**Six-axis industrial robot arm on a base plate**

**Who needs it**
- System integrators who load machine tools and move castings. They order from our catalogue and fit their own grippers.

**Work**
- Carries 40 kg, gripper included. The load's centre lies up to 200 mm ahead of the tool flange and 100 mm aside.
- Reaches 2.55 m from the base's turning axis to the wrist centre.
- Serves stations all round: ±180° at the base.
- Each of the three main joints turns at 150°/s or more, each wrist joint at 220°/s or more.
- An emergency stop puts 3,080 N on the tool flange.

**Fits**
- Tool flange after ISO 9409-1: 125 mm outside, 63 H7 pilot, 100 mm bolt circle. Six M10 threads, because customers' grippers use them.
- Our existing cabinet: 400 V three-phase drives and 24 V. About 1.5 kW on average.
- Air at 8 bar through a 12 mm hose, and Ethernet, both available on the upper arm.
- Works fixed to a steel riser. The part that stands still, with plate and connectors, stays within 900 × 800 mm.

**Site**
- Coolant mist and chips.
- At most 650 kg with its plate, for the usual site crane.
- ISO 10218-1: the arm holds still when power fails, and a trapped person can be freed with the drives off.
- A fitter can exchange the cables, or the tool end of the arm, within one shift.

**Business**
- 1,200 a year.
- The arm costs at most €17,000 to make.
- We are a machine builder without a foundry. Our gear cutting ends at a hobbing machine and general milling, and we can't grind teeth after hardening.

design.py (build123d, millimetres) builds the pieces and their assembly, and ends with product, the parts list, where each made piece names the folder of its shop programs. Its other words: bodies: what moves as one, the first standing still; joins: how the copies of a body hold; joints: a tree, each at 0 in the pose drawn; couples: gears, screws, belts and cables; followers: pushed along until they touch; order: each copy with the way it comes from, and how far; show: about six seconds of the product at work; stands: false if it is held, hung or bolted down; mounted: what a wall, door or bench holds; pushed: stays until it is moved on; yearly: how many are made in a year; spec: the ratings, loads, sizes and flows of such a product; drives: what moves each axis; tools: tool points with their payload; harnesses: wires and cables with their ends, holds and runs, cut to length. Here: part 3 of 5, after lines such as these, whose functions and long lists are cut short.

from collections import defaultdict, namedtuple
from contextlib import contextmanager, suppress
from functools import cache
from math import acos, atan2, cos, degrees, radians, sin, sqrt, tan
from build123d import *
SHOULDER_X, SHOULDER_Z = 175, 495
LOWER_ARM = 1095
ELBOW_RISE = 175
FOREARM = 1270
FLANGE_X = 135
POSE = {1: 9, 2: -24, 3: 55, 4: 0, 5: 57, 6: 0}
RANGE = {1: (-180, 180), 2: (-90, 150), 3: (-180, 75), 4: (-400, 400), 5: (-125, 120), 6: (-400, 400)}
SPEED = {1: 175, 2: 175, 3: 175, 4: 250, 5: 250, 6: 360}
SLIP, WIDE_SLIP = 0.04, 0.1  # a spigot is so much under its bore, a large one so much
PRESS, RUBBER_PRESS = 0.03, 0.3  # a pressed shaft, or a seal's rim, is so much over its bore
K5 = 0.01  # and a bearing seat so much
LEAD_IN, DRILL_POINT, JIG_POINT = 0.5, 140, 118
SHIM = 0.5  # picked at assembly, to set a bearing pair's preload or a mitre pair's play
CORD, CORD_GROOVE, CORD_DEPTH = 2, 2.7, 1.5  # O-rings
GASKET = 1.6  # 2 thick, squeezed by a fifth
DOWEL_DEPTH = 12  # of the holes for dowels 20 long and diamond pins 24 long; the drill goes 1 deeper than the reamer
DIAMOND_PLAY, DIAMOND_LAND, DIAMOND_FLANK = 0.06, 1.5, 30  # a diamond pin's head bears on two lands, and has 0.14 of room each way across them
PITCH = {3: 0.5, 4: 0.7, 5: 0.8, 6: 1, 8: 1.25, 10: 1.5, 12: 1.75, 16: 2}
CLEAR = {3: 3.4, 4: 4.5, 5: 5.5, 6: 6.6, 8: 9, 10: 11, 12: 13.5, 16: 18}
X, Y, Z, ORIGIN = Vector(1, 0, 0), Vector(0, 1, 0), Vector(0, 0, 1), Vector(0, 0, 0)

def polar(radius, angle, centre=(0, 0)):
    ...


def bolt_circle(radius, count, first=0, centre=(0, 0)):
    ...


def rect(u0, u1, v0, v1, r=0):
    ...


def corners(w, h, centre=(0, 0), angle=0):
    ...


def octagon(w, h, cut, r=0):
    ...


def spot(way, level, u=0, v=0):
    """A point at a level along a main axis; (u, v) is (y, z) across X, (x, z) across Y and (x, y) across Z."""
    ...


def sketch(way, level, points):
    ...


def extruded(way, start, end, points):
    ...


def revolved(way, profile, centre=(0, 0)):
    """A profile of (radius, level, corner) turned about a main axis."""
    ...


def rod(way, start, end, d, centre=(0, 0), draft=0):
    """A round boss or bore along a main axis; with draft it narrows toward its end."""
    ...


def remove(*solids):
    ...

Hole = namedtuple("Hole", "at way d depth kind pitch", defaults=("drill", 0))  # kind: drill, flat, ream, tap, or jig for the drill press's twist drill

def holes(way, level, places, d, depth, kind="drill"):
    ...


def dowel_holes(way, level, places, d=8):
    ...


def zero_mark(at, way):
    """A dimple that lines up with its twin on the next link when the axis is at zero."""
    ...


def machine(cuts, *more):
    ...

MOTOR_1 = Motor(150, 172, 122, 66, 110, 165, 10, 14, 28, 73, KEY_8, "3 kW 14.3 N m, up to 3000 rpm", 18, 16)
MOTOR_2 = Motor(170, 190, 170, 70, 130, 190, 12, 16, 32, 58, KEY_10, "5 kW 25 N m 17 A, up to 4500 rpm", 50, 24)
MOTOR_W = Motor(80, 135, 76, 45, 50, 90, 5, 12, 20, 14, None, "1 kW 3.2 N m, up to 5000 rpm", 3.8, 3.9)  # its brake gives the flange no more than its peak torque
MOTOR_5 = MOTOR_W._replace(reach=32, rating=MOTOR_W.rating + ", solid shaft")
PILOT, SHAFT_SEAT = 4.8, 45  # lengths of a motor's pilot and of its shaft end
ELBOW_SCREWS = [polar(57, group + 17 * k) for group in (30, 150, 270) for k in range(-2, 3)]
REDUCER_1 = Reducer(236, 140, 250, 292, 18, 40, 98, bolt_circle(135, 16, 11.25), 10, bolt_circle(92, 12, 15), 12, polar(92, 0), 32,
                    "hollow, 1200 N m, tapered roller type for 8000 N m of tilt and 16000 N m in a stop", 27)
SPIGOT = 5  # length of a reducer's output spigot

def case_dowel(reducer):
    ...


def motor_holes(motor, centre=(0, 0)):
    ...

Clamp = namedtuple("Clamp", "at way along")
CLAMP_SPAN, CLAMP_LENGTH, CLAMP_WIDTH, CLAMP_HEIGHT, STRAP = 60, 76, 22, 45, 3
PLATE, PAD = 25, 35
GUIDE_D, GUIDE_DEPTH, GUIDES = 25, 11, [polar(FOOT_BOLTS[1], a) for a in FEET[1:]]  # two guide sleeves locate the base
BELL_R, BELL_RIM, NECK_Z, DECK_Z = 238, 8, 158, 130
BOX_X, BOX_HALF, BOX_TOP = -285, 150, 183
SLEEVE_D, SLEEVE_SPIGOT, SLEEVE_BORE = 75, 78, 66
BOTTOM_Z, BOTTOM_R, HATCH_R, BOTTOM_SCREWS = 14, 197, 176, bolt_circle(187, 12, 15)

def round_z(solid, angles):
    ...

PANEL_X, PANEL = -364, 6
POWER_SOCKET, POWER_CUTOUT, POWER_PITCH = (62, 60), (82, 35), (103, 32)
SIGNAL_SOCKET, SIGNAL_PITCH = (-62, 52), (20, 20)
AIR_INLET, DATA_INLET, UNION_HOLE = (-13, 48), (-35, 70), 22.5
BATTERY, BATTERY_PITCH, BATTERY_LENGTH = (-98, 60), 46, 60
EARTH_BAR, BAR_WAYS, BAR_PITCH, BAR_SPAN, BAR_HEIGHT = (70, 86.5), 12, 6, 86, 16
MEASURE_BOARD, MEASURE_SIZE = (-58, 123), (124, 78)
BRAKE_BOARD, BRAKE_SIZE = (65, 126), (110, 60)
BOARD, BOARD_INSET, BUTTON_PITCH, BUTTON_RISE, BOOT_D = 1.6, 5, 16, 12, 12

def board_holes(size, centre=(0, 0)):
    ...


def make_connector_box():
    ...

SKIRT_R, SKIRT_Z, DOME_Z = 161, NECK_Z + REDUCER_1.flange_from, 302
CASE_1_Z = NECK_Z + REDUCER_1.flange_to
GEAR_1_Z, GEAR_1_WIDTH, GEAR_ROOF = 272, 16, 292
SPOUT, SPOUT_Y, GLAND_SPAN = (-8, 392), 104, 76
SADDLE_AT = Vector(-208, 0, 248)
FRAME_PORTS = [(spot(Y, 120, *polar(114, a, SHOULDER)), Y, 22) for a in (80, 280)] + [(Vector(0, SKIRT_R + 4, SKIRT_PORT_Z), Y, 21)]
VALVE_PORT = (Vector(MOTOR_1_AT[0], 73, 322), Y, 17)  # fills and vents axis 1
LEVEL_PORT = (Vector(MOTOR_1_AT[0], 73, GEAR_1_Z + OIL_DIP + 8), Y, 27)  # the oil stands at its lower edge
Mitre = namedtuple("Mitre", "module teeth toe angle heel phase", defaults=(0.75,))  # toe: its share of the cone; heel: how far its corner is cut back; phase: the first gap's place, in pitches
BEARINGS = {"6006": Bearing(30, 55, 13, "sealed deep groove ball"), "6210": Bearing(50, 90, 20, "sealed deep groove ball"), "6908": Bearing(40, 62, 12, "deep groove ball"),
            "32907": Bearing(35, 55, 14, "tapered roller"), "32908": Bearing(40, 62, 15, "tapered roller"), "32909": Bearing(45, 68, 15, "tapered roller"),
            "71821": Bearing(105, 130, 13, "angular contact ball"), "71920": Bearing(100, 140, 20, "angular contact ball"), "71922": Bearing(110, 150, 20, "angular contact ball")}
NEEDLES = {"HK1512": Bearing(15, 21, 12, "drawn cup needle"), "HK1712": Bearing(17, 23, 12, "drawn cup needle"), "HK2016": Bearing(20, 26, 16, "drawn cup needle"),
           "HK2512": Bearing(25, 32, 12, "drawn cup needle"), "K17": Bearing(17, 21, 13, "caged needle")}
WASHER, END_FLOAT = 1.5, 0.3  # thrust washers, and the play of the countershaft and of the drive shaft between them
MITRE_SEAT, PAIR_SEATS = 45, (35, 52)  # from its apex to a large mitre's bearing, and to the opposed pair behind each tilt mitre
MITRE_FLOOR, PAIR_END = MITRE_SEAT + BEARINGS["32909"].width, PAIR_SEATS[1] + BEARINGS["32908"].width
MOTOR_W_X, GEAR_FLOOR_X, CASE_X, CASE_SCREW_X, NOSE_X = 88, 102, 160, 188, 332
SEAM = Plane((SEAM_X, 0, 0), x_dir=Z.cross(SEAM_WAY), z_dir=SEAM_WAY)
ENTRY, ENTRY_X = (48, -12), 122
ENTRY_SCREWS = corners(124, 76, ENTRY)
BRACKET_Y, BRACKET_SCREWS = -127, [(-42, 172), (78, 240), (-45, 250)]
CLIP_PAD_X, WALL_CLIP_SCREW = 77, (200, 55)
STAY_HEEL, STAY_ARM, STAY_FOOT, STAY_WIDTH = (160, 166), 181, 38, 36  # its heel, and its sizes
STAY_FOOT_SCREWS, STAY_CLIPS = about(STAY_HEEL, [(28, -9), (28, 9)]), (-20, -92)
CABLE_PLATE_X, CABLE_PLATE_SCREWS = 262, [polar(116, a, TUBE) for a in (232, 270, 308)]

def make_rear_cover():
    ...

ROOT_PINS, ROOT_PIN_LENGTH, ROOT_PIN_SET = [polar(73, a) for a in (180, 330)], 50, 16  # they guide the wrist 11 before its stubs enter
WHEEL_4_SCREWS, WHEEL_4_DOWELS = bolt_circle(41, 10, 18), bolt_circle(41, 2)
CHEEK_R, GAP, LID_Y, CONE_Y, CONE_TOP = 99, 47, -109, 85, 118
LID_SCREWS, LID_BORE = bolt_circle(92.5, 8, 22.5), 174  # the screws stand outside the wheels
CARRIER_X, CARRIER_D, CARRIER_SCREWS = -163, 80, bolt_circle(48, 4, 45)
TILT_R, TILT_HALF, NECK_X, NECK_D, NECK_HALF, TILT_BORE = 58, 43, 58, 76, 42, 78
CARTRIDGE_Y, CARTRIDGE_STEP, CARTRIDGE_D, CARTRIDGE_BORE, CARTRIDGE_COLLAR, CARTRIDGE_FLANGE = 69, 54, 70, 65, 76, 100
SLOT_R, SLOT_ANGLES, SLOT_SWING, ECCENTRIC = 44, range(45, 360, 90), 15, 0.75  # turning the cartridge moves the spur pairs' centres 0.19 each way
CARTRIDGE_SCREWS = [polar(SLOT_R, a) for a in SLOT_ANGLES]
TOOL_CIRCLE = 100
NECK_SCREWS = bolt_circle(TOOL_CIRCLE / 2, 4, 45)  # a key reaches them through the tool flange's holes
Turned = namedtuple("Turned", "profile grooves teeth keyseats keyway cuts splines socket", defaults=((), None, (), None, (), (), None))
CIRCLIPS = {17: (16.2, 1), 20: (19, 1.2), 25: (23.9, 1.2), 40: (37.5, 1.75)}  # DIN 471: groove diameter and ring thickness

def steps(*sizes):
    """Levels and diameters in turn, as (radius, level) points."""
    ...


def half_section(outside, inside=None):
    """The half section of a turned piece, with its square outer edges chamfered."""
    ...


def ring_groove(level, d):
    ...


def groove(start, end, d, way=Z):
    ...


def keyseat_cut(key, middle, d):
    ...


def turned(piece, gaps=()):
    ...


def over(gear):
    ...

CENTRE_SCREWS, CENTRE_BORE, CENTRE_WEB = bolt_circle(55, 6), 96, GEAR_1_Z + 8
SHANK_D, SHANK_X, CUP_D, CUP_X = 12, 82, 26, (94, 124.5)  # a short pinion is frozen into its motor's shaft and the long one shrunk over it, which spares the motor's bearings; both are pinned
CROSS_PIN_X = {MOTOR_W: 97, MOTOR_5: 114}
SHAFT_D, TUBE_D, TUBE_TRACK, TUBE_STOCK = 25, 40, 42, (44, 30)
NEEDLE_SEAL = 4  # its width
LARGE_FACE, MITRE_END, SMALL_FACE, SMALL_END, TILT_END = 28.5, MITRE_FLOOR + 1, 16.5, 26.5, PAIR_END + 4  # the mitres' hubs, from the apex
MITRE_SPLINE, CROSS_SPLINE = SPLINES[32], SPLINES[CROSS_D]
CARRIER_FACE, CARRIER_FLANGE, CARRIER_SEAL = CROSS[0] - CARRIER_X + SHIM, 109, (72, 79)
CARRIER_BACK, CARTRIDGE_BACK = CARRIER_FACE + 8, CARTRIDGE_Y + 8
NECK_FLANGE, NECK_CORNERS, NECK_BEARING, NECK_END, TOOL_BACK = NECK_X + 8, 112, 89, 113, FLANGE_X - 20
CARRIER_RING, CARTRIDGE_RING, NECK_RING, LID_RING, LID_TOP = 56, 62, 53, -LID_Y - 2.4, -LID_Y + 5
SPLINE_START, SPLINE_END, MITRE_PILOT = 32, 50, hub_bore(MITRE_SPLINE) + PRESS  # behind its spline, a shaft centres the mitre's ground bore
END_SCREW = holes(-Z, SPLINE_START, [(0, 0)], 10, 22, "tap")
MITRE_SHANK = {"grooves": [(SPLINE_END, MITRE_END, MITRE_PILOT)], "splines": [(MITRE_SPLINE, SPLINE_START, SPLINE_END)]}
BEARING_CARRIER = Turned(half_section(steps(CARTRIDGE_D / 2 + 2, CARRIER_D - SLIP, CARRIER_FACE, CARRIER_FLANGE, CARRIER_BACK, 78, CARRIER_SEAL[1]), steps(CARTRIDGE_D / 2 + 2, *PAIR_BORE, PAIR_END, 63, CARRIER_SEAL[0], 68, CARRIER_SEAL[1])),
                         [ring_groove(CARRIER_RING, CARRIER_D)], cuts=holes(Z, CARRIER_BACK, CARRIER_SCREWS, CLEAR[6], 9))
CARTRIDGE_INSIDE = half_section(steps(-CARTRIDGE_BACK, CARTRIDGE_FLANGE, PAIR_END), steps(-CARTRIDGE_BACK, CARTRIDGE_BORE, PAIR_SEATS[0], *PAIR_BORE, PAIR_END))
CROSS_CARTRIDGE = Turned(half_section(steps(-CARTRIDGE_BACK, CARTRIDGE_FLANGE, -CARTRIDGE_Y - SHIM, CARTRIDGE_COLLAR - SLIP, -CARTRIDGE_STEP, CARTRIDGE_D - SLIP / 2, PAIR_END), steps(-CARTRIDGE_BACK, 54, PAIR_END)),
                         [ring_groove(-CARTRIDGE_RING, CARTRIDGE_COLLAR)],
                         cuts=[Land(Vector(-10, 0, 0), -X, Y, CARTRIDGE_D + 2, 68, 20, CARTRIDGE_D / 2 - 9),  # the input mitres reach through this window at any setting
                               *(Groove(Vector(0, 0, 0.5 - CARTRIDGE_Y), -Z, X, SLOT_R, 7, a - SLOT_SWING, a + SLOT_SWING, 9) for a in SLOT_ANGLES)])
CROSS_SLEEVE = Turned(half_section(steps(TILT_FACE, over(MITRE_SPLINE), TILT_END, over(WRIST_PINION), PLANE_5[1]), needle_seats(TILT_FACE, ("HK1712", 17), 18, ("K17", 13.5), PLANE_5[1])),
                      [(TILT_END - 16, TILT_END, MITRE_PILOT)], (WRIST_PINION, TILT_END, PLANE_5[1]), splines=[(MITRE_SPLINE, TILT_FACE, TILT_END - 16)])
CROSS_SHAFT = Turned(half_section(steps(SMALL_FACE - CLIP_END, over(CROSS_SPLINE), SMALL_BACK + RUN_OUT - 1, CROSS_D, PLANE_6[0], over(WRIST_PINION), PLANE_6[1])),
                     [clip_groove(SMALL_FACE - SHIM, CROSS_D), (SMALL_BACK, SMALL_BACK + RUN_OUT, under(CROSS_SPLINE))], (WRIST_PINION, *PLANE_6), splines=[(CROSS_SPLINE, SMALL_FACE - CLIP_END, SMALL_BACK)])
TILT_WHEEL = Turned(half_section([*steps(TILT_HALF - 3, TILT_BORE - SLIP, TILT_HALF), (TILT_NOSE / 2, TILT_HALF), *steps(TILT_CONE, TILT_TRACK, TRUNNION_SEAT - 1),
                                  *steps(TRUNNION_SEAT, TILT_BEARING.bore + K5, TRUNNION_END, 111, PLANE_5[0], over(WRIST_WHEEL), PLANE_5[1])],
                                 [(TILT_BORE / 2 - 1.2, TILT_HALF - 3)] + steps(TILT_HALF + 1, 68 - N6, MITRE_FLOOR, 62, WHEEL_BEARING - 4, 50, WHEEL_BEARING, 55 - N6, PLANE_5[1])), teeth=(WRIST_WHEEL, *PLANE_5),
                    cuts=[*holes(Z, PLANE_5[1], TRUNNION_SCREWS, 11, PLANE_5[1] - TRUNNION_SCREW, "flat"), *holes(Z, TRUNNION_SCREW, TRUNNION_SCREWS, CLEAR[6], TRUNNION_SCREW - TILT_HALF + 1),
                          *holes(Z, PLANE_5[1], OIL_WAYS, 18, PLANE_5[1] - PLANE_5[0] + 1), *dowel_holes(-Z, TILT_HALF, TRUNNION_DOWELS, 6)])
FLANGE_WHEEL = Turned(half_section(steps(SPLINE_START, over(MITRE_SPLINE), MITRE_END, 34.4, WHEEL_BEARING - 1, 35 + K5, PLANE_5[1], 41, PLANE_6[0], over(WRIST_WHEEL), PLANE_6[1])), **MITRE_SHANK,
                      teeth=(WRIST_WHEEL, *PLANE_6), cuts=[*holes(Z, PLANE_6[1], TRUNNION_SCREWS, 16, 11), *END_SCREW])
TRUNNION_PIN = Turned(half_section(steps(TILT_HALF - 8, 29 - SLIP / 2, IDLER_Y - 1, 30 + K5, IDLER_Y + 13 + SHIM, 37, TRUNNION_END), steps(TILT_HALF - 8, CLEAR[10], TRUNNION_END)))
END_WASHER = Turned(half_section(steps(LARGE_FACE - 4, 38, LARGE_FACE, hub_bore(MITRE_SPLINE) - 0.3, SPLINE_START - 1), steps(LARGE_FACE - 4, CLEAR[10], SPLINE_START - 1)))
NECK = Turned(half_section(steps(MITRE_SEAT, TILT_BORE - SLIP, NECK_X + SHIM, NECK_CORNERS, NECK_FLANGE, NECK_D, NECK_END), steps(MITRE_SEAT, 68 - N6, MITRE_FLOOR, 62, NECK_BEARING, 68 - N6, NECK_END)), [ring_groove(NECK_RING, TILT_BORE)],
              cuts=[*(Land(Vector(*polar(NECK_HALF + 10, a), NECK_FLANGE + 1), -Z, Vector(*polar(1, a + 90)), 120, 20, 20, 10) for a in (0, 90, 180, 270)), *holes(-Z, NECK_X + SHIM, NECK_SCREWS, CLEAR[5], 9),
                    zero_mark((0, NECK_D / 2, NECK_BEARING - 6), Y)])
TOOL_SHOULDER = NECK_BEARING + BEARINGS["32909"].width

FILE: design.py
TOOL_FLANGE = Turned(half_section(steps(SPLINE_START, over(MITRE_SPLINE), MITRE_END, 38, MITRE_END + 4, 43, NECK_BEARING - 1, 45 + K5, TOOL_SHOULDER, 52, TOOL_BACK, 125, FLANGE_X),
                                  steps(SPLINE_START, 0, FLANGE_X - 10, 56, FLANGE_X - 8, 63, FLANGE_X)), **MITRE_SHANK,
                     cuts=[*holes(Z, FLANGE_X, [polar(TOOL_CIRCLE / 2, a) for a in (0, 45, 135, 180, 225, 315)], 10, 23, "tap"), *holes(Z, FLANGE_X, bolt_circle(TOOL_CIRCLE / 2, 2, 90), 8, 12, "ream"),
                           *holes(Z, FLANGE_X - 10, [(0, 0)], 6, 8), zero_mark((0, 62.5, TOOL_BACK + 5), Y), *END_SCREW])
WRIST_LID = Turned(half_section(steps(-LID_Y - 5, LID_BORE - SLIP, -LID_Y, 2 * CHEEK_R - 2, LID_TOP, 140, LID_TOP + 1), steps(-LID_Y - 5, LID_BORE - 12, -LID_Y, 0, LID_TOP + 1)), [ring_groove(LID_RING, LID_BORE)],
                   cuts=[*holes(Z, LID_TOP, LID_SCREWS, CLEAR[5], 6), *holes(Z, LID_TOP + 1, [(0, 0)], 8, 1.5)])


def make_bearing_carrier():
    return turned(BEARING_CARRIER)


def make_cross_sleeve():
    return turned(CROSS_SLEEVE)


def make_cross_shaft():
    return turned(CROSS_SHAFT)


def make_cross_cartridge():
    with BuildPart() as part:
        add(turned(CROSS_CARTRIDGE))
        remove(revolved(Z, [(0, PAIR_END + 1), (40, PAIR_END + 1), (40, PAIR_END), *CARTRIDGE_INSIDE[2:], (40, -CARTRIDGE_BACK), (40, -CARTRIDGE_BACK - 1), (0, -CARTRIDGE_BACK - 1)], (0, ECCENTRIC)))
    return part.part


def make_tilt_wheel():
    return turned(TILT_WHEEL)


def make_flange_wheel():
    return turned(FLANGE_WHEEL)


def make_trunnion_pin():
    return turned(TRUNNION_PIN)


def make_end_washer():
    return turned(END_WASHER)


def make_neck():
    return turned(NECK)


def make_tool_flange():
    return turned(TOOL_FLANGE)


def make_wrist_lid():
    return turned(WRIST_LID)


# ---------------------------------------------------------------- sheet pieces (each flat on its own XY)
SHEET, TAPPED_SHEET, COVER_SHEET, BOTTOM_SHEET, TIP_SHEET = 4, 6, 2, 3, 12
PLATE_CLAMP = Clamp(Vector(CABLE_PLATE_X, -85, 12), -X, spot(X, 0, *polar(1, -32)))
AIR_OUTLET, DATA_OUTLET, SPARE_HOLES = (-6, 22), (-34, 38), [(-78, 52), (-58, 58)]
RAIL_AT, RAIL_ANGLE, RAIL = (84, 353), -10.5, (248, 30, 20, 2)  # length, height, width, wall
BRACKET_OUTLINE = [(-91, 311, 10), (-91, 158, 16), (-37, 146, 20), (98, 232, 16), (98, 284, 4), (130, 292), (222, 273), (224, 246, 4), (262, 234, 4), (290, 233, 4), (280, 312), (212, 324), (214, 300, 2), (256, 292, 4),
                   (257, 275), (114, 305, 3), (124, 356), (82, 364), (82, 311, 6)]
BRACKET_WINDOWS = [[(-21, 184, 5), (63, 238, 6), (62, 270, 6), (-22, 280, 10)], rect(-66, -44, 190, 226, 9), [(230, 257, 2), (256, 251, 2), (256, 261, 2), (230, 267, 2)]]
TIP_OUTLINE = [(322, 324), (326, 298), (346, 296), (370, 276, 3), (390, 274, 3), (395, 335, 3), (386, 337), (385, 374, 3), (366, 375, 3), (366, 328, 4)]
HOOK_SCREWS, TIP_SCREWS = [(275, 246), (268, 292)], [(341, 309), (378, 286)]  # for the dress pack's holders
HOOK_CUTS, TIP_CUTS = holes(Z, SHEET, HOOK_SCREWS, 6, SHEET + 2, "tap"), holes(Z, TIP_SHEET, TIP_SCREWS, 6, TIP_SHEET + 2, "tap")


def clamp_screws(clamp):
    return [clamp.at + clamp.along.cross(clamp.way) * s * CLAMP_SPAN / 2 for s in (1, -1)]


ENTRY_OUTLINE, ENTRY_HOLES = rect(-71, 71, -46, 46, 8), (CLEAR[6], [(y - ENTRY[0], z - ENTRY[1]) for y, z in ENTRY_SCREWS])
ENTRY_CUTS = holes(Z, TAPPED_SHEET, bolt_circle(GLAND_SPAN / 2, 2), 6, TAPPED_SHEET + 2, "tap")
CABLE_PLATE_CUTS = [*holes(Z, TAPPED_SHEET, [(p.Y, p.Z) for p in clamp_screws(PLATE_CLAMP)], 6, TAPPED_SHEET + 2, "tap"),
                    Hole(Vector(*DATA_OUTLET, TAPPED_SHEET), Z, 16, TAPPED_SHEET + 3, "tap", 1.5)]


def flat(points, thickness, rounds=(), windows=(), cuts=()):
    """A plate with round holes, given as (diameter, places), and windows."""
    with BuildPart() as part:
        with BuildSketch():
            add(sketch(Z, 0, points))
            for d, places in rounds:
                with Locations(*places):
                    Circle(d / 2, mode=Mode.SUBTRACT)
            for window in windows:
                add(sketch(Z, 0, window), mode=Mode.SUBTRACT)
        extrude(amount=thickness, dir=Z)
        machine(cuts)
    return part.part


def disc(outside, bore, thickness, screw, places, square=0):
    """A round plate or ring with clearance holes, its edge cut to a square if need be."""
    with BuildPart() as part:
        with BuildSketch():
            Circle(outside / 2)
            if square:
                Rectangle(square, square, mode=Mode.INTERSECT)
            if bore:
                Circle(bore / 2, mode=Mode.SUBTRACT)
            with Locations(*places):
                Circle(CLEAR[screw] / 2, mode=Mode.SUBTRACT)
        extrude(amount=thickness)
    return part.part


def make_bottom_cover():
    return disc(2 * BOTTOM_R, 0, BOTTOM_SHEET, 6, BOTTOM_SCREWS)


def make_glide_sheet():  # the trunk's loop slides on it
    with BuildPart() as part:
        with BuildSketch():
            Circle(HATCH_R - 3)
        extrude(amount=COVER_SHEET)
    return part.part


def make_bottom_gasket():
    return disc(2 * BOTTOM_R, 2 * HATCH_R, COVER_SHEET, 6, BOTTOM_SCREWS)


def make_bearing_retainer():
    return disc(100, 57, COVER_SHEET, 8, WHEEL_4_SCREWS)


def make_carrier_shim():
    return disc(CARRIER_FLANGE, CARRIER_D + 1, SHIM, 6, CARRIER_SCREWS)


def make_cartridge_shim():
    return disc(CARTRIDGE_FLANGE, CARTRIDGE_COLLAR + 1, SHIM, 6, CARTRIDGE_SCREWS)


def make_neck_shim():
    return disc(NECK_CORNERS, TILT_BORE + 1, SHIM, 5, NECK_SCREWS, 2 * NECK_HALF)


def make_strap():
    return flat(rect(-CLAMP_LENGTH / 2, CLAMP_LENGTH / 2, -CLAMP_WIDTH / 2, CLAMP_WIDTH / 2, 2), STRAP, [(CLEAR[6], [(CLAMP_SPAN * k / 6, 0) for k in (-3, -1, 1, 3)])])


def make_clamp_foot():
    return flat(rect(-CLAMP_LENGTH / 2 - 3, CLAMP_LENGTH / 2 + 3, -CLAMP_WIDTH / 2 - 5, CLAMP_WIDTH / 2 + 5, 6), COVER_SHEET, [(CLEAR[6], bolt_circle(CLAMP_SPAN / 2, 2))])


def make_entry_plate():
    return flat(ENTRY_OUTLINE, TAPPED_SHEET, [ENTRY_HOLES, (56, [(0, 0)])], cuts=ENTRY_CUTS)


def make_entry_gasket():
    return flat(ENTRY_OUTLINE, COVER_SHEET, [ENTRY_HOLES], [rect(-53, 53, -31, 31, 12)])


def make_cable_plate():
    return flat([(87, 78, 6), (76, 97, 5), (32, 69, 60), (-32, 69, 60), (-76, 97, 5), (-118, -14, 8), (-98, -30, 8), (14, 4, 10)], TAPPED_SHEET, [(CLEAR[6], CABLE_PLATE_SCREWS + SPARE_HOLES), (UNION_HOLE, [AIR_OUTLET])], cuts=CABLE_PLATE_CUTS)


STAY_CUTS = holes(Z, SHEET, [(x - CLIP_PAD_X, 8) for x in STAY_CLIPS], 5, SHEET + 2, "tap")
STAY_HOLES = [(STAY_HEEL[1] - z, y - STAY_HEEL[0]) for y, z in STAY_FOOT_SCREWS]


def make_harness_stay():
    with BuildPart() as part:
        add(extruded(Y, -STAY_WIDTH / 2, STAY_WIDTH / 2, [(-STAY_ARM, 0), (0, 0, 2 * SHEET), (0, STAY_FOOT), (-SHEET, STAY_FOOT), (-SHEET, SHEET, SHEET), (-STAY_ARM, SHEET)]))
        fillet(part.edges().filter_by(Axis.Z).group_by(Axis.X)[0] + part.edges().filter_by(Axis.X).group_by(Axis.Z)[-1], SHEET)
        machine([*STAY_CUTS, *holes(X, 0, STAY_HOLES, CLEAR[5], SHEET)])
    return part.part


def make_bracket_plate():
    return flat(BRACKET_OUTLINE, SHEET, [(CLEAR[8], BRACKET_SCREWS)], BRACKET_WINDOWS, HOOK_CUTS)


def make_bracket_tip():
    return flat(TIP_OUTLINE, TIP_SHEET, cuts=TIP_CUTS)


def make_bracket_rail():
    length, height, width, wall = RAIL
    with BuildPart() as part:
        with BuildSketch(Plane.YZ):
            RectangleRounded(height, width, 2 * wall)
            RectangleRounded(height - 2 * wall, width - 2 * wall, wall, mode=Mode.SUBTRACT)
        extrude(amount=length)
    return part.part


def gasket(lid):
    """Follows the joint face of a lid that lies a gasket's height over XY."""
    joint = max((f for f in lid.faces().filter_by(Plane.XY) if abs(f.center().Z - GASKET) < 0.01), key=lambda f: f.area)
    with BuildPart() as part:
        extrude(Pos(0, 0, -GASKET) * joint, COVER_SHEET, dir=Z)
    return part.part


def make_cover_gasket():
    return gasket(SEAM.to_local_coords(make_rear_cover()))


def make_box_gasket():
    return gasket(along(-X, BOX_X).inverse() * make_connector_box())

def circuit_board(size):
    return flat(rect(-size[0] / 2, size[0] / 2, -size[1] / 2, size[1] / 2), BOARD, [(3.2, board_holes(size))])


def make_measurement_board():
    return circuit_board(MEASURE_SIZE)


def make_brake_release_board():
    return circuit_board(BRAKE_SIZE)


# ---------------------------------------------------------------- bought servo motors (origin: the flange face; the shaft points to -z)
def rotor_radius(motor):
    return round(0.25 * motor.side)


def motor_sockets(motor):
    """Mouth and way out of the power and the resolver socket."""
    top = motor.length + motor.head
    if motor is MOTOR_1:
        return [(Vector(x, 62, top + 20), Y) for x in (21, -9)]
    if motor in (MOTOR_W, MOTOR_5):
        return [(Vector(0, y, top + 10), Z) for y in (12, -12)]
    return [(Vector(-motor.head_side / 2 - 12, y, top - motor.head / 2), -X) for y in ((18, -18) if motor is MOTOR_2 else (-18, 18))]


def make_motor_shield(motor):
    with BuildPart() as part:
        extrude(sketch(Z, 0, octagon(motor.side, motor.side, motor.side / 11)), motor.flange, dir=Z)
        add(revolved(Z, half_section(steps(-PILOT, motor.pilot - SLIP, 1))))
        remove(groove(*ring_groove(-PILOT / 2, motor.pilot)), rod(Z, -PILOT, motor.flange, motor.shaft + 7 + SLIP))
        machine(holes(Z, motor.flange, motor_holes(motor), CLEAR[motor.screw], motor.flange))
    return part.part


def make_motor_stator(motor):
    half, notch = motor.side / 2, motor.circle / sqrt(8) - 0.75 * motor.screw - 2
    corner = [(half, notch, -2), (notch, notch, 3), (notch, half, -2)]
    with BuildPart() as part:
        add(extruded(Z, motor.flange, motor.length, [(*polar(v, a + 90, polar(u, a)), r) for a in (0, 90, 180, 270) for u, v, r in corner]))
        remove(rod(Z, motor.flange, motor.length, 2 * rotor_radius(motor) + 2))
        places, width, end = ((26, 32, 38, 44), 3, motor.length - 4) if motor is MOTOR_2 else ([0.19 * motor.side], 0.16 * motor.side, 0.7 * motor.length)
        for across in (side * at for at in places for side in (1, -1)):  # cooling flutes
            remove(*round_z(extruded(Z, motor.flange + 10, end, corners(4, width, (half, across))), (0, 90, 180, 270)))
    return part.part


def screw_heads(level, places):
    return [Pos(*at, level) * (rod(Z, 0, 3, CAP_HEAD[4]) - hexagon(1, 3, HEX_KEY[4])) for at in places]


def make_motor_head(motor):
    top, side = motor.length + motor.head, motor.head_side
    cut = side - (motor.circle / 2 - motor.screw) * sqrt(2)
    with BuildPart() as part:
        add(extruded(Z, motor.length, top, octagon(side, side, cut, 4)))
        chamfer(part.edges().group_by(Axis.Z)[-1], 2)
        remove(rod(Z, motor.length, top - 4, 2 * rotor_radius(motor) + 20))
        if motor is MOTOR_1:  # connection box with its lid
            add([extruded(Z, top, top + 35, rect(-24, 37, -46, 46, 5)), extruded(Z, top + 35, top + 40, rect(-26, 39, -48, 48, 6))])
            add([*screw_heads(top + 40, corners(51, 82, (6.5, 0))), *screw_heads(top, corners(98, 76))])
        if motor is MOTOR_2:  # seams of the bearing shield and of the end cover
            inside = octagon(side - 2, side - 2, cut - 0.6, 3)
            remove(*(rod(Z, z, z + 1, 2 * side) - extruded(Z, z, z + 1, inside) for z in (motor.length + 12, top - 5)))
            remove(*(rod(Z, motor.length, top, 60, at) for at in bolt_circle(107, 4, 45)),  # corner flutes, and the pockets of two tie screws
                   *(extruded(X, side / 2 - 5, side / 2, rect(y - 5, y + 5, motor.length + 24, motor.length + 40, 2)) for y in (25, -25)))
            add(screw_heads(top, [polar(side / 2 - 7, a) for a in (0, 70, 110, 160, 200, 250, 290)]))
        for (mouth, way), d, (w, h) in zip(motor_sockets(motor), (23, 17), ((21, 13), (19, 10))):
            seat = Plane(mouth, x_dir=Z if way != Z else X, z_dir=way)
            add(seat * (rod(Z, -16, 0, d) if motor in (MOTOR_1, MOTOR_2) else extruded(Z, -13, 0, corners(w, h))))
    return part.part


def make_motor_rotor(motor):
    journal = motor.shaft + 7
    with BuildPart() as part:
        add(revolved(Z, half_section(steps(-motor.reach, motor.shaft, min(0, SHAFT_SEAT - motor.reach), journal, motor.flange + 0.1, 2 * rotor_radius(motor), motor.length - 0.1, journal, motor.length + motor.head - 6))))
        if motor.key:
            machine([keyseat_cut(motor.key, motor.key.length / 2 + 4 - motor.reach, motor.shaft)])
        else:
            remove(rod(X, -20, 20, 3, (0, MOTOR_W_X - CROSS_PIN_X[motor])))
        if motor is MOTOR_W:  # a hollow shaft for the pinion's shank
            remove(rod(Z, -motor.reach, MOTOR_W_X - SHANK_X, SHANK_D))
        if motor is MOTOR_1:
            machine(holes(-Z, -motor.reach, [(0, 0)], 10, 25, "tap"))
    return part.part


def make_motor_brake(motor):
    return ring(motor.shaft + 7 + SLIP, 2 * rotor_radius(motor) + 20, motor.length, motor.length + motor.head / 2)


def make_motor_resolver(motor):
    return ring(motor.shaft + 8, motor.shaft + 30, motor.length + motor.head - 20, motor.length + motor.head - 4)


# ---------------------------------------------------------------- bought cycloidal reducers (origin: the output face; the input is at +z)
def ring(bore, outside, start, end):
    with BuildPart() as part:
        add(revolved(Z, rect(bore / 2, outside / 2, start, end)))
    return part.part


def input_hub(motor):
    return motor.shaft + 18 if motor else CENTRE_BORE - SLIP


def output_taps(reducer):
    return holes(-Z, 0, [(u, -v) for u, v in reducer.output_holes], reducer.output_screw, 22, "tap")


def make_reducer_case(reducer, motor=None):
    r = reducer
    with BuildPart() as part:
        add(revolved(Z, half_section(steps(4, r.body - WIDE_SLIP, r.flange_from, r.flange, r.flange_to, r.body - WIDE_SLIP, r.flange_to + 24, r.body - 8, r.length),
                                steps(4, r.output + 0.1, 32, r.output - 20, 60, r.output - 5.9, r.length - 6, input_hub(motor) + 0.1, r.length))))
        remove(groove(*ring_groove(r.flange_to + 12, r.body)))
        machine([*holes(Z, r.flange_to, r.case_holes, CLEAR[r.case_screw], r.flange_to - r.flange_from), *dowel_holes(Z, r.flange_to, [case_dowel(r)])])
    return part.part


def make_reducer_output(reducer, motor=None):
    r = reducer
    bore = steps(-SPIGOT, 0, 60, input_hub(motor) + 12, r.length - 8) if motor else steps(-SPIGOT, 80, 20, input_hub(motor) + 12, r.length - 8)
    with BuildPart() as part:
        add(revolved(Z, half_section(steps(-SPIGOT, r.spigot - WIDE_SLIP, 0, r.output, 31.9, r.output - 24, 60.1, r.output - 6, r.length - 8), bore)))
        if not motor:  # oil stands in the hollow one's bore
            remove(groove(*ring_groove(-SPIGOT / 2, r.spigot)))
        machine([*output_taps(r), *dowel_holes(-Z, 0, mirrored([r.output_dowel]))])
    return part.part


def make_reducer_input(reducer, motor, face):
    """The input gear, keyed to a motor whose flange lies at a level."""
    hub = input_hub(motor)
    with BuildPart() as part:
        add(revolved(Z, half_section(steps(60.1, hub + 11.9, reducer.length - 6.1, hub, face - motor.reach + 39), steps(60.1, 0, face - motor.reach - 2, motor.shaft + SLIP / 2, face - motor.reach + 39))))
        remove(extruded(Z, face - motor.reach, face, rect(0, motor.shaft / 2 + motor.key.hub, -motor.key.width / 2, motor.key.width / 2)))
    return part.part


CENTRE_TAPS = holes(Z, GEAR_1_Z - NECK_Z, CENTRE_SCREWS, 6, 12, "tap")


def make_reducer_sleeve():
    """The hollow input of reducer 1."""
    hub, face = input_hub(None), GEAR_1_Z - NECK_Z
    with BuildPart() as part:
        add(revolved(Z, half_section(steps(20.1, hub + 11.9, REDUCER_1.length - 6.1, hub, face - 12, 124, face, hub, face + 7), steps(20.1, 80, face + 7))))
        machine(CENTRE_TAPS)
    return part.part


# ---------------------------------------------------------------- standard parts
CAP_HEAD, BUTTON_HEAD = {3: 5.5, 4: 7, 5: 8.5, 6: 10, 8: 13, 10: 16, 12: 18, 16: 24}, {5: (9.5, 2.75), 6: (10.5, 3.3)}
PLAIN_WASHER = {8: (8.4, 16, 1.6), 10: (10.5, 20, 2)}  # ISO 7089
HEX_KEY = {3: 2.5, 4: 3, 5: 4, 6: 5, 8: 6, 10: 8, 12: 10, 16: 14}


def hexagon(start, end, flats):
    return extruded(Z, start, end, bolt_circle(flats / sqrt(3), 6))


def make_screw(d, length):  # ISO 4762
    with BuildPart() as part:
        add(revolved(Z, [(0, -length), (d / 2, -length, -PITCH[d] / 2), (d / 2, 0), (CAP_HEAD[d] / 2, 0), (CAP_HEAD[d] / 2, d, -d / 10), (0, d)]))
        remove(hexagon(0.45 * d, d, HEX_KEY[d]))
    return part.part


def make_button_screw(d, length):  # ISO 7380
    head, height = BUTTON_HEAD[d]
    with BuildPart() as part:
        add(revolved(Z, [(0, -length), (d / 2, -length, -PITCH[d] / 2), (d / 2, 0), (head / 2, 0), (head / 2, height, height - 0.3), (0, height)]))
        remove(hexagon(0.3 * height, height, HEX_KEY[d] - 1))
    return part.part


def make_pin(d, length):
    with BuildPart() as part:
        add(revolved(Z, half_section(steps(0, d, length))))
    return part.part


def make_diamond_pin(d, length):
    """A round shank, and a head that is relieved on four sides; its lands face along y."""
    head, half = d - DIAMOND_PLAY, DIAMOND_LAND / 2
    long = sqrt((head / 2) ** 2 - half ** 2) + half / tan(radians(DIAMOND_FLANK))
    wide = long * tan(radians(DIAMOND_FLANK))
    with BuildPart() as part:
        add(revolved(Z, half_section(steps(0, d + PRESS, DOWEL_DEPTH, head, length))))
        with BuildSketch(Plane.XY.offset(DOWEL_DEPTH)):
            Circle(d)
            Polygon((wide, 0), (0, long), (-wide, 0), (0, -long), mode=Mode.SUBTRACT)
        extrude(amount=length, mode=Mode.SUBTRACT)
    return part.part


def make_key(key):
    with BuildPart() as part:
        with BuildSketch():
            SlotOverall(key.length, key.width)
        extrude(amount=key.height)
    return part.part


def make_circlip(d):
    root, thickness = CIRCLIPS[d]
    with BuildPart() as part:
        with BuildSketch():
            with Locations((0, 0.4)):
                Circle(root / 2 + 1.4 + d / 20)
            with Locations((2.6, -root / 2 - 1.2), (-2.6, -root / 2 - 1.2)):
                Circle(1.8)
                Circle(0.7, mode=Mode.SUBTRACT)
            Circle(root / 2, mode=Mode.SUBTRACT)
            Rectangle(2, d, align=(Align.CENTER, Align.MAX), mode=Mode.SUBTRACT)
        extrude(amount=thickness)
    return part.part


def make_bearing_ring(number, outer):
    """The inner ring, or the outer ring with its row of balls or rollers as one torus"""
    bore, outside, width, _ = BEARINGS[number]
    depth = (outside - bore) / 2
    start = outside / 2 - 0.28 * depth if outer else bore / 2
    with BuildPart() as part:
        with BuildSketch(Plane.XZ):
            add(sketch(Z, 0, rect(start, start + 0.28 * depth, 0, width, -LEAD_IN)))
            with Locations(((bore + outside) / 4, width / 2)):
                Circle(0.3 * depth + (0 if outer else 0.02), mode=Mode.ADD if outer else Mode.SUBTRACT)
        revolve(axis=Axis.Z)
    return part.part


def make_needle_bearing(number):
    bore, outside, width, _ = NEEDLES[number]
    with BuildPart() as part:
        add(revolved(Z, rect((bore + SLIP) / 2, outside / 2, 0, width, -LEAD_IN)))
    return part.part


def make_shaft_seal(d, outside, width):
    """The open side, with the lip, faces the oil at +z."""
    r, rim = d / 2, (outside + RUBBER_PRESS) / 2
    with BuildPart() as part:
        add(revolved(Z, [(r + 1.5, 0), (rim, 0, -LEAD_IN), (rim, width, -LEAD_IN), (rim - 2, width), (rim - 2, 2), (r + 3, 2), (r + 3, width - 0.5), (r + 1.5, width - 0.5), (r, width - 2), (r + 1.5, 2)]))
    return part.part


def make_o_ring(d):
    with BuildPart() as part:
        Torus(d / 2 - CORD_DEPTH + CORD / 2, CORD / 2)
    return part.part


def make_oil_plug():  # DIN 908 M16 x 1.5
    with BuildPart() as part:
        add(revolved(Z, half_section(steps(-12, 16, 0, 21, 3))))
        remove(hexagon(-4, 3, 8))
    return part.part


def make_relief_valve():
    with BuildPart() as part:
        add([hexagon(0, 6, 21), revolved(Z, half_section(steps(-12, 16, 1, 15, 14)))])
    return part.part


def make_drain_valve():
    with BuildPart() as part:
        add([hexagon(0, 6, 21), revolved(Z, half_section(steps(-12, 16, 8, 19, 22)))])
    return part.part


def make_sealing_cap(d):
    with BuildPart() as part:
        add(revolved(Z, half_section(steps(0, d + 1, 10), steps(0, d - 5, 8, 0, 10))))
    return part.part


def make_guide_sleeve():
    with BuildPart() as part:
        add(revolved(Z, half_section(*(steps(1 - GUIDE_DEPTH, d, GUIDE_DEPTH - 1) for d in (GUIDE_D - SLIP, 17)))))
    return part.part


def make_buffer(across, along, height, radius, screw):
    with BuildPart() as part:
        extrude(sketch(Z, 0, rect(-along / 2, along / 2, -across / 2, across / 2, radius)), height, dir=Z)
        chamfer(part.edges().group_by(Axis.Z)[-1], 3)
        with Locations((0, 0, height)):
            CounterBoreHole(CLEAR[screw] / 2, CAP_HEAD[screw] / 2 + 1, height - 8)
    return part.part


def make_cable_block(d):
    with BuildPart() as part:
        add(extruded(Y, -CLAMP_WIDTH / 2, CLAMP_WIDTH / 2, rect(-28, 28, 0, CLAMP_HEIGHT, 3)))
        remove(rod(Y, -CLAMP_WIDTH, CLAMP_WIDTH, d, (0, CLAMP_HEIGHT / 2)), *(rod(Z, 0, CLAMP_HEIGHT, 12, p) for p in bolt_circle(CLAMP_SPAN / 2, 2)))
    return part.part


GLAND_FLANGE, GLAND_HEIGHT = 6, 24


def make_gland(d):
    with BuildPart() as part:
        with BuildSketch():
            SlotOverall(GLAND_SPAN + 18, 68)
        extrude(amount=GLAND_FLANGE)
        add(revolved(Z, [(0, 0), (d / 2 + 10, 0), (d / 2 + 8, GLAND_HEIGHT, 3), (0, GLAND_HEIGHT)]))
        machine([*holes(Z, GLAND_HEIGHT, [(0, 0)], d, GLAND_HEIGHT), *holes(Z, GLAND_FLANGE, bolt_circle(GLAND_SPAN / 2, 2), CLEAR[6], GLAND_FLANGE)])
    return part.part


SOCKET_FLANGE, SOCKET_TAIL = 4, 14
UNION_END, HOSE_D, HOSE_BORE, HOSE_GRIP = 21, 12, 8, 18


def make_power_socket():
    with BuildPart() as part:
        add(flat(rect(-56.5, 56.5, -21.5, 21.5, 4), SOCKET_FLANGE, [(CLEAR[4], corners(*POWER_PITCH))]))
        add(extruded(Z, 0, 28, rect(-46.5, 46.5, -21, 21, 5)))
        add(extruded(Z, -SOCKET_TAIL, 0, rect(-40, 40, -17, 17, 5)))
        remove(extruded(Z, 14, 28, rect(-43, 43, -17, 17, 3)))
    return part.part


def make_signal_socket():
    with BuildPart() as part:
        add(flat(rect(-13.5, 13.5, -13.5, 13.5, 3), SOCKET_FLANGE, [(CLEAR[3], corners(*SIGNAL_PITCH))]))
        add(revolved(Z, half_section(steps(-SOCKET_TAIL, 19.5, 1, 22, 22), steps(-SOCKET_TAIL, 0, 10, 18, 22))))
    return part.part


def make_data_socket():
    """A feed-through with an M16 x 1.5 thread."""
    with BuildPart() as part:
        add(hexagon(0, 6, 20))
        add(revolved(Z, half_section(steps(-SOCKET_TAIL, 16, 1, 14, 20))))
        remove(rod(Z, 8, 20, 10))
    return part.part


def make_air_fitting():
    """A bulkhead union with an M22 x 1 thread, and a push-in socket for the hose at each end."""
    with BuildPart() as part:
        add(hexagon(0, 6, 24))
        add(revolved(Z, half_section(steps(-UNION_END, 19, 4 - UNION_END, 22, 1, 21, UNION_END - 4, 19, UNION_END))))
        remove(revolved(Z, half_section(steps(-UNION_END - 1, HOSE_D, HOSE_GRIP - UNION_END, HOSE_BORE, UNION_END - HOSE_GRIP, HOSE_D, UNION_END + 1))))
    return part.part


def make_battery():
    with BuildPart() as part:
        add(flat(rect(-19, 19, -BATTERY_PITCH / 2 - 5, BATTERY_PITCH / 2 + 5, 15), SOCKET_FLANGE, [(CLEAR[4], bolt_circle(BATTERY_PITCH / 2, 2, 90))]))
        add(revolved(Z, half_section(steps(-BATTERY_LENGTH, 32, 14))))
        remove(extruded(Z, 12, 14, corners(18, 2.5)))  # a coin turns the cap
    return part.part


def make_panel_nut(d, flats, height):
    with BuildPart() as part:
        add(hexagon(0, height, flats))
        remove(rod(Z, 0, height, d))
    return part.part


CLIP_WIDTH, CLIP_WALL, CLIP_TAB = 12, 2.5, 1.6


def clip_centre(d):
    return d / 2 + 9, d / 2 + CLIP_WALL


def make_cable_clip(d):
    """Its origin is under its screw; band and lining are one piece"""
    with BuildPart() as part:
        add([rod(Y, -CLIP_WIDTH / 2 - 1.5, CLIP_WIDTH / 2 + 1.5, d + 2 * CLIP_WALL - 0.4, clip_centre(d)), extruded(Z, 0, CLIP_TAB, rect(-6, clip_centre(d)[0], -CLIP_WIDTH / 2, CLIP_WIDTH / 2, 3))])
        remove(rod(Y, -CLIP_WIDTH, CLIP_WIDTH, d, clip_centre(d)), rod(Z, 0, CLIP_TAB, CLEAR[5]))
    return part.part


def make_tie_saddle():
    with BuildPart() as part:
        add(extruded(Z, 0, 8, rect(-8, 8, -14, 14, 2)))
        remove(*(extruded(X, -8, 8, corners(6, 2, (s * 9.5, 4))) for s in (1, -1)))
        with Locations((0, 0, 8)):
            CounterBoreHole(CLEAR[6] / 2, 5.5, 4)
    return part.part


def make_earth_bar():
    half = BAR_WAYS * BAR_PITCH / 2 + 1
    with BuildPart() as part:
        add([flat(corners(BAR_SPAN + 10, 10), SOCKET_FLANGE, [(CLEAR[4], bolt_circle(BAR_SPAN / 2, 2))]), extruded(Z, 0, BAR_HEIGHT, rect(-half, half, -5, 5))])
        with Locations((0, 0, BAR_HEIGHT)), GridLocations(BAR_PITCH, 0, BAR_WAYS, 1):
            Cylinder(2, 2, mode=Mode.SUBTRACT)
    return part.part


def make_standoff():
    with BuildPart() as part:
        add([hexagon(0, 10, 5.5), rod(Z, -6, 0, 3)])
        remove(rod(Z, 3, 10, 3))
    return part.part


def make_brake_button():
    with BuildPart() as part:
        add([extruded(Z, 0, 8, corners(12, 12)), revolved(Z, [(0, 8), (4.7, 8), (4.7, 20, 1.5), (0, 20)])])
    return part.part


def make_button_boot():
    """Its collar seals in the panel's hole, and its dome covers the button."""
    collar = BOOT_D / 2 + RUBBER_PRESS
    with BuildPart() as part:
        add(revolved(Z, [(4.9, -PANEL), (collar, -PANEL, -LEAD_IN), (collar, 0), (7.5, 0), (7.5, 1.5), (6, 1.5), (6, 5.2, 2.5), (0, 5.2), (0, 4.2), (4.9, 4.2, 1.5)]))
    return part.part


# ---------------------------------------------------------------- putting it together
BASE = Pos(0, 0, PLATE + PAD)
FRAME = BASE * Rot(0, 0, POSE[1])
ARM = FRAME * Pos(SHOULDER_X, 0, SHOULDER_Z) * Rot(0, POSE[2], 0)
HOUSING = ARM * Pos(0, 0, LOWER_ARM) * Rot(0, POSE[3], 0)
ROLL = HOUSING * Pos(0, 0, ELBOW_RISE) * Rot(POSE[4], 0, 0)
WRIST = ROLL * Pos(FOREARM, 0, 0)
TILT = WRIST * Rot(0, POSE[5], 0)
OVER = Rot(180, 0, 0)
PLACES, BODIES, BOUGHT, SHAPES = defaultdict(list), defaultdict(list, base=[]), {}, {}
JOINS, JOINTS, COUPLES, DRIVES, ORDER = [], [], [], [], [[]]
TORQUE = {1: (1150, 2900), 2: (3200, 7500), 3: (1200, 3000), 4: (210, 600), 5: (175, 500), 6: (100, 250)}  # rated and peak, N m


def point(place, *at):
    return [round(c, 3) for c in (place * Pos(Vector(*at))).position]


def heading(place, way):
    return [round(c, 6) for c in (place * Pos(way)).position - place.position]


def along(way, level=0, centre=(0, 0)):
    """A place on a main axis, with its z along the way."""
    return Plane(spot(way, level, *centre), x_dir=Y if abs(way.X) > 0.9 else X, z_dir=way).location


def up(level):
    return Pos(0, 0, level)


def buy(name, shape, bought, material=None, finish=None, grams=None, **more):
    """Lists a bought piece; shape is its function and that function's sizes."""
    SHAPES[name] = shape
    BOUGHT[name] = {key: value for key, value in dict(bought=bought, material=material, finish=finish, grams=grams, **more).items() if value}
    return name


def thread(male, d, pitch, start, end):
    return {"male": male, "d": d, "pitch": pitch, "from": list(start), "to": list(end)}


def tapped(cuts):
    return [thread(False, c.d, c.pitch, c.at, c.at - c.way * c.depth) for c in cuts if isinstance(c, Hole) and c.kind == "tap"]


def copy(name, body, place):
    PLACES[name].append(place)
    BODIES[body].append(f"{name}-{len(PLACES[name])}")
    return BODIES[body][-1]


def put(names, place, *moves):
    """A step of the order; the moves lead from the fitted place outward, in that place's coordinates."""
    way = {"path": [heading(place, m) for m in moves]} if len(moves) > 1 else {"from": heading(place, moves[0].normalized()), "travel": moves[0].length} if moves else {}
    ORDER[-1].append({"put": list(names), **way})


def fit(name, body, place, *moves, **joins):
    put([made := copy(name, body, place)], place, *moves)
    JOINS.extend([made, other, kind] for kind, other in joins.items())
    return made


@contextmanager
def group(name, place, *moves):
    ORDER.append([])
    yield
    built = ORDER.pop()
    ORDER[-1].append({"group": name, "steps": built})
    put([f"@{name}"], place, *moves)


def screws(d, length, body, place, pattern=((0, 0),), *moves, button=False, finish="zinc steel", aside=None, washers=False):
    """Screws that bear on a place's XY, or on washers there; with aside, each comes in from the side, toward that point."""
    name = buy(f"{'Button' if button else 'Cap'} screw M{d}x{length}", (make_button_screw if button else make_screw, d, length), f"ISO{7380 if button else 4762} M{d}x{length}", finish=finish)
    stack = [(name, 0)]
    if washers:
        bore, outside, thickness = PLAIN_WASHER[d]
        stack = [(buy(f"Hardened washer M{d}", (ring, bore, outside, 0, thickness), f"ISO7089 M{d}, hardened to 300 HV", finish=finish), 0), (name, thickness)]
    for lot in [[p] for p in pattern] if aside else [pattern]:
        last = [(Vector(*lot[0]) - Vector(*aside)).normalized() * 200] if aside else []
        for piece, level in stack:
            put([copy(piece, body, place * Pos(*p, level)) for p in lot], place, *(moves or [Z * (length + 2)]), *last)


def mirrored(pattern):
    return [(u, -v) for u, v in pattern]


def o_ring(d, body, place):
    size = f"{d - 2 * CORD_DEPTH:g}x{CORD}"
    ORDER[-1].append({"put": [copy(buy(f"O-ring {size}", (make_o_ring, d), f"ORING {size}"), body, place)], "in_place": "opened"})  # stretched over its spigot


def circlip(d, body, place, travel=40):
    root, thickness = CIRCLIPS[d]
    name = buy(f"Circlip {d}", (make_circlip, d), f"shaft circlip DIN 471 {d} x {thickness}, groove {root} x {thickness + 0.1:g}", "spring steel", "blackened spring steel", flexible=True)
    fit(name, body, place * up(-thickness), -Z * travel)


def key(body, shaft, keyseat, *moves):
    size, middle, d = keyseat
    name = buy(f"Key {size.width}x{size.length}", (make_key, size), f"parallel key DIN6885 A {size.width} x {size.height} x {size.length}, steel C45", "steel C45", "bright steel")
    fit(name, body, shaft * Plane((d / 2 - size.shaft, 0, middle), x_dir=Z, z_dir=X).location, Z * (size.shaft + 0.5), *moves)


def bearing(number, place, inner, outer, *moves):
    """Inner and outer are (body, the copy that ring is pressed into); a ring that floats has no such copy."""
    bore, outside, width, kind = BEARINGS[number]
    rings = []
    for side, (body, holder) in (("inner", inner), ("outer", outer)):
        name = buy(f"Bearing {number} {side} ring", (make_bearing_ring, number, side == "outer"), f"{kind} bearing {number}, {bore} x {outside} x {width}", "bearing steel", "ground steel")
        rings.append(copy(name, body, place))
        if holder:
            JOINS.append([rings[-1], holder, "press"])
    put(rings, place, *moves)


def needle_bearing(number, body, place, move, **joins):
    bore, outside, width, kind = NEEDLES[number]
    fit(buy(f"Needle bearing {number}", (make_needle_bearing, number), f"{kind} bearing {number}, {bore} x {outside} x {width}", "bearing steel", "bright steel"), body, place, move, **joins)


def thrust_washer(d, body, place, move):
    outside = {15: 28, 17: 30, 20: 32, 25: 36}[d]
    fit(buy(f"Thrust washer {d}", (ring, d + 0.2, outside, 0.01, WASHER - 0.01), f"thrust washer {d} x {outside} x {WASHER}", "sintered bronze", "bronze"), body, place, move)


def shim(d, body, place, move):
    outside = {17: 24, 25: 35, 30: 42, 40: 50, 45: 55, 100: 120}[d]
    fit(buy(f"Shim {d}", (ring, d + 0.1, outside, 0, SHIM), f"shim ring {d} x {outside} x {SHIM}, steel, DIN 988", "steel", "bright steel"), body, place, move)


def needle_seal(body, place, holder):
    outside = NEEDLES["HK2512"].outside
    name = buy("Needle bearing seal", (ring, SHAFT_D, outside + RUBBER_PRESS, 0, NEEDLE_SEAL), f"rotary shaft seal {SHAFT_D} x {outside} x {NEEDLE_SEAL}, type G, nbr", "rubber", "black rubber")
    fit(name, body, place * up(-NEEDLE_SEAL - 1), Z * 20, press=holder)


DOWEL = ("Dowel 8x20", (make_pin, 8, 20), "ISO2338 8x20")
DIAMOND_PIN = ("Diamond pin 8x24", (make_diamond_pin, 8, 24), "diamond locating pin 8 x 24, shank s6, head d9, hardened and ground", "steel", "ground steel")
ROOT_PIN = (f"Dowel 8x{ROOT_PIN_LENGTH}", (make_pin, 8, ROOT_PIN_LENGTH), f"ISO2338 8x{ROOT_PIN_LENGTH}")
SPRING_DOWEL = ("Spring pin 6x20", (make_pin, 6, 20), "coiled spring pin ISO 8748 6 x 20, heavy duty", "spring steel", "blackened spring steel")  # for holes that move in hardening


def dowels(body, place, pattern, holder, kind=DOWEL, depth=10):
    """Pressed into a joint face, which is a place's XY."""
    for at in pattern:
        fit(buy(*kind), body, place * Pos(*at, -depth), Z * 20, press=holder)


def diamond_pins(body, place, pattern, holder, centre=(0, 0)):
    """They clock a joint about the spigot or round dowel at its centre, and leave the distance to it free. The floors of the two holes keep each from wandering."""
    for u, v in pattern:
        dowels(body, place * Pos(u, v) * Rot(0, 0, degrees(atan2(v - centre[1], u - centre[0]))), [(0, 0)], holder, DIAMOND_PIN, DOWEL_DEPTH)


def seal(track, outside, width, body, place, holder, move):
    d = round(track)
    fit(buy(f"Shaft seal {d}", (make_shaft_seal, track, outside, width), f"rotary shaft seal {d} x {outside} x {width}, type A, nbr", "rubber", "black rubber"), body, place, move, press=holder)


def sealing_cap(d, place, holder, finish):
    fit(buy(f"Sealing cap {d}", (make_sealing_cap, d), f"sealing cap {d} x 10", "rubber NBR", finish), "forearm", place, Z * 20, press=holder)


OIL_PLUG = ("Oil plug", (make_oil_plug,), "screw plug DIN908 M16x1.5, steel, hexagon socket 8")
RELIEF_VALVE = ("Relief valve", (make_relief_valve,), "gearbox pressure relief plug M16x1.5, 0.5 bar")
DRAIN_VALVE = ("Drain valve", (make_drain_valve,), "capped oil drain plug M16x1.5, opened by screwing on its hose")


def oil_plugs(body, frame, ports, kind=OIL_PLUG):
    washer = buy("Sealing ring", (ring, 16.2, 20, 0, 1.5), "sealing ring DIN 7603 A 16 x 20 x 1.5", "copper", "copper")
    plug = buy(*kind, "steel", "zinc steel", threads=[thread(True, 16, 1.5, ORIGIN, Z * -12)])
    for at, way, _ in ports:
        fit(washer, body, frame * Plane(at, z_dir=way).location, Z * 12)
        fit(plug, body, frame * Plane(at + way * 1.5, z_dir=way).location, Z * 22)


def hinge(name, on, moves, place, **more):
    JOINTS.append({"name": name, "type": "hinge", "on": on, "moves": moves, "at": point(place, 0, 0, 0), "axis": heading(place, Z), **more})


def axis(number, on, moves, place):
    hinge(f"axis {number}", on, moves, place, range=[end - POSE[number] for end in RANGE[number]])


def meshed(place, gear, mate_place, mate):
    """Turns a gear about its own axis until its teeth fall into its mate's gaps."""
    def phase(own, other, teeth):
        seen = own.inverse() * other
        toward = (seen * up(100)).position
        return degrees(atan2(toward.Y, toward.X)) * teeth / 360
    gaps = 2 * gear.phase if isinstance(gear, Mitre) else 1
    return place * Rot(0, 0, round(phase(place, mate_place, gear.teeth) + phase(mate_place, place, mate.teeth) + 0.5 - gaps, 6) % 1 * 360 / gear.teeth)


def geared(body, on, place, gear, mate_joint, mate_place, mate, between):
    """A shaft on a hinge of its own that a gear on another joint turns; gives its place."""
    hinge(body, on, body, place)
    COUPLES.append({"follows": body, "drive": mate_joint, "ratio": -mate.teeth / gear.teeth, "between": between})
    return meshed(place, gear, mate_place, mate)


def servo(number, motor, body, place, rotor):
    """The six parts of a motor, with the O-ring on its pilot; gives the rotor's copy."""
    label, parts = "Wrist motor" if motor is MOTOR_W else f"Motor {number}", {}
    for part, make, material, finish, share in (("shield", make_motor_shield, "aluminium", GREY, 0.06), ("stator", make_motor_stator, "electrical steel", "black paint", 0.54),
                                                ("head", make_motor_head, "aluminium", GREY, 0.07), ("rotor", make_motor_rotor, "steel", "bright steel", 0.23),
                                                ("brake", make_motor_brake, "steel", "zinc steel", 0.09), ("resolver", make_motor_resolver, "steel", "copper", 0.01)):
        name = buy(f"{label} {part}", (make, motor), f"AC servo motor 400 V {motor.rating}, with 24 V holding brake of {motor.brake} N m, resolver and thermistor", material, finish, round(1000 * motor.kg * share),
                   threads=tapped(holes(-Z, -motor.reach, [(0, 0)], 10, 25, "tap")) if (part, number) == ("rotor", 1) else None)
        parts[part] = copy(name, f"rotor {number}", rotor) if part == "rotor" else copy(name, body, place)
    put(parts.values(), place)
    o_ring(motor.pilot, body, place * up(-PILOT / 2))
    rated, peak = TORQUE[number]
    DRIVES.append({"joint": f"axis {number}", "by": [parts["stator"], parts["rotor"]], "rated": rated, "peak": peak, "speed": SPEED[number], "brake": True, **({"with": f"axis {number - 1}"} if number > 4 else {})})
    MOTORS[number] = (motor, place, parts["head"])
    if motor.key:
        key(f"rotor {number}", rotor, (motor.key, motor.key.length / 2 + 4 - motor.reach, motor.shaft))
    return parts["rotor"]


def reducer_unit(number, reducer, place, bodies, shape, input_place):
    """Case, output and input of a reducer, on their three bodies."""
    motor, parts = shape[2] if len(shape) > 1 else None, []
    for part, make, body, share, taps in zip(("case", "output", "input"), ((make_reducer_case, reducer, motor), (make_reducer_output, reducer, motor), shape), bodies, (0.32, 0.63, 0.05),
                                             ([], output_taps(reducer), [] if motor else CENTRE_TAPS)):
        name = buy(f"Reducer {number} {part}", make, f"cycloidal reducer {reducer.ratio}:1, {reducer.rating}, with main bearings and seal", "steel", "bright steel", round(1000 * reducer.kg * share), threads=tapped(taps))
        parts.append(copy(name, body, input_place if part == "input" else place))
    put(parts, place)
    o_ring(reducer.body, bodies[0], place * up(reducer.flange_to + 12))
    hinge(bodies[2], bodies[0], bodies[2], place)
    turns_output = bodies[1] == "lower arm" and bodies[0] == "frame"
    COUPLES.append({"follows": bodies[2], "drive": f"axis {number}", "ratio": reducer.ratio if turns_output else -reducer.ratio, "between": [parts[2], parts[turns_output]], "unit": True})


def large_mitre(body, line, place, shaft, housing):
    """Its bearing's cone is pressed onto its hub on the bench. The cup, which parts from the cone, is pressed into its housing by itself"""
    with group(f"{body} mitre", line, -Z * 40):
        gear = fit("Large mitre gear", body, place, press=shaft)
        shim(45, body, line * up(MITRE_SEAT - SHIM), Z * 30)
        bearing("32909", line * up(MITRE_SEAT), (body, gear), ("tilt body", housing), Z * 30)


def cable_clamp(clamp, d, body, frame, screw=60, foot=False, aside=()):
    """A split rubber block under a strap on two spacers, which may come in from the side; gives the harness's hold."""
    place = frame * Plane(clamp.at, x_dir=clamp.along.cross(clamp.way), z_dir=clamp.way).location
    ends = bolt_circle(CLAMP_SPAN / 2, 2)
    if foot:
        fit("Clamp foot", body, place, Z * 10)
        place *= up(COVER_SHEET)
    spacer = buy("Spacer", (ring, 6.4, 12, 0, CLAMP_HEIGHT), f"spacer sleeve 6.4 x 12 x {CLAMP_HEIGHT}", "steel", "zinc steel")
    with group(f"cable block {len(PLACES['Strap']) + 1}", place, Z * 5, *aside):
        grip = fit(buy(f"Cable block {d}", (make_cable_block, d), f"split cable clamp block, {d} bore", "rubber NBR", "black rubber"), body, place)
        put([copy(spacer, body, place * Pos(*p)) for p in ends], place, Z * 50)
    fit("Strap", body, place * up(CLAMP_HEIGHT), Z * 5, *aside)
    screws(6, screw, body, place * up(CLAMP_HEIGHT + STRAP), ends, Z * (screw + 2), *aside)
    return {"by": grip, "at": point(place, 0, 0, CLAMP_HEIGHT / 2), "along": heading(frame, clamp.along), "after": BODIES[body][-1]}


def cable_clip(d, place, *moves):
    """Gives the harness's hold."""
    grip = fit(buy(f"Cable clip {d}", (make_cable_clip, d), f"rubber-lined steel P-clip DIN 3016, {d} bore, {CLIP_WIDTH} wide", "steel", "zinc steel", 9), "arm housing", place, *moves)
    screws(5, 12, "arm housing", place * up(CLIP_TAB))
    across, height = clip_centre(d)
    return {"by": grip, "at": point(place, across, 0, height), "along": heading(place, Y), "after": BODIES["arm housing"][-1]}


def gland(d, body, place, screw=16):
    grip = fit(buy(f"Gland {d}", (make_gland, d), f"split flange cable gland IP67 with a multi-hole sealing insert, for a bundle of {d}", "PA6", "black plastic"), body, place, Z * 20)
    screws(6, screw, body, place * up(GLAND_FLANGE), bolt_circle(GLAND_SPAN / 2, 2))
    return {"by": grip, "at": point(place, 0, 0, GLAND_HEIGHT / 2), "along": heading(place, Z), "after": BODIES[body][-1]}


def panel_nut(name, d, pitch, flats, height):
    return buy(name, (make_panel_nut, d, flats, height), f"thin panel nut M{d}x{pitch}, hexagon {flats}, {height} thick, brass", "brass", "nickel", threads=[thread(False, d, pitch, ORIGIN, Z * height)])


def bulkhead(name, nut, body, place, wall):
    """A feed-through in a wall, with its nut behind."""
    fit(name, body, place, Z * 30)
    fit(nut, body, place * up(-wall) * OVER, Z * 20)


def earth_screw(place):
    """Clamps a ring terminal on a toothed washer, which bites into the casting; gives the wire's end."""
    fit(buy("Toothed washer", (ring, 4.3, 8, 0, 0.5), "serrated lock washer DIN 6798 A 4.3", "spring steel", "zinc steel"), "base", place, Z * 10)
    screws(4, 8, "base", place * up(1.3))
    return {"on": BODIES["base"][-1], "by": "ring M4", "at": point(place, 0, 0, 0.5), "out": heading(place, -X), "row": heading(place, Z)}


WHITE, GREY, MOTORS = "#d9dad6 paint", "#c4c6c4 paint", {}

# Those that carry forearm and wrist bear on hardened washers, and are tightened to 30 N m (M8) and 58 N m (M10): 160 MPa on the aluminium
# Flange sealant closes the gear case's joint and the faces under the axis 4 wheel and the tilt wheel; it and the oil aren't drawn

# Axis 1
axis(1, "base", "frame", BASE)
fit("Frame", "frame", FRAME)
oil_plugs("frame", FRAME, [*FRAME_PORTS, LEVEL_PORT])
oil_plugs("frame", FRAME, [VALVE_PORT], RELIEF_VALVE)
SADDLE = FRAME * along(-Z, SADDLE_AT.Z, (SADDLE_AT.X, 0))
fit(buy("Tie saddle", (make_tie_saddle,), "heavy-duty cable tie saddle for an M6 screw", "PA6", "black plastic"), "frame", SADDLE, Z * 10)
screws(6, 16, "frame", SADDLE * up(4), button=True)
seal(SLEEVE_D, 95, 8, "frame", FRAME * up(GEAR_ROOF + 9) * OVER, "Frame-1", Z * 140)
diamond_pins("frame", FRAME * along(-Z, CASE_1_Z), [case_dowel(REDUCER_1)], "Frame-1")
with group("reducer 1", FRAME, -Z * 130):
    reducer_unit(1, REDUCER_1, FRAME * up(NECK_Z), ("frame", "base", "centre gear"), (make_reducer_sleeve,), FRAME * up(NECK_Z))
    PLACES["Reducer 1 output"] = [BASE * up(NECK_Z)]
    o_ring(REDUCER_1.spigot, "base", BASE * up(NECK_Z - SPIGOT / 2))
    fit("Axis 1 wheel", "centre gear", FRAME, Z * 20)
    screws(6, 16, "centre gear", FRAME * up(CENTRE_WEB), CENTRE_SCREWS)
screws(10, 40, "frame", FRAME * along(-Z, SKIRT_Z), REDUCER_1.case_holes)
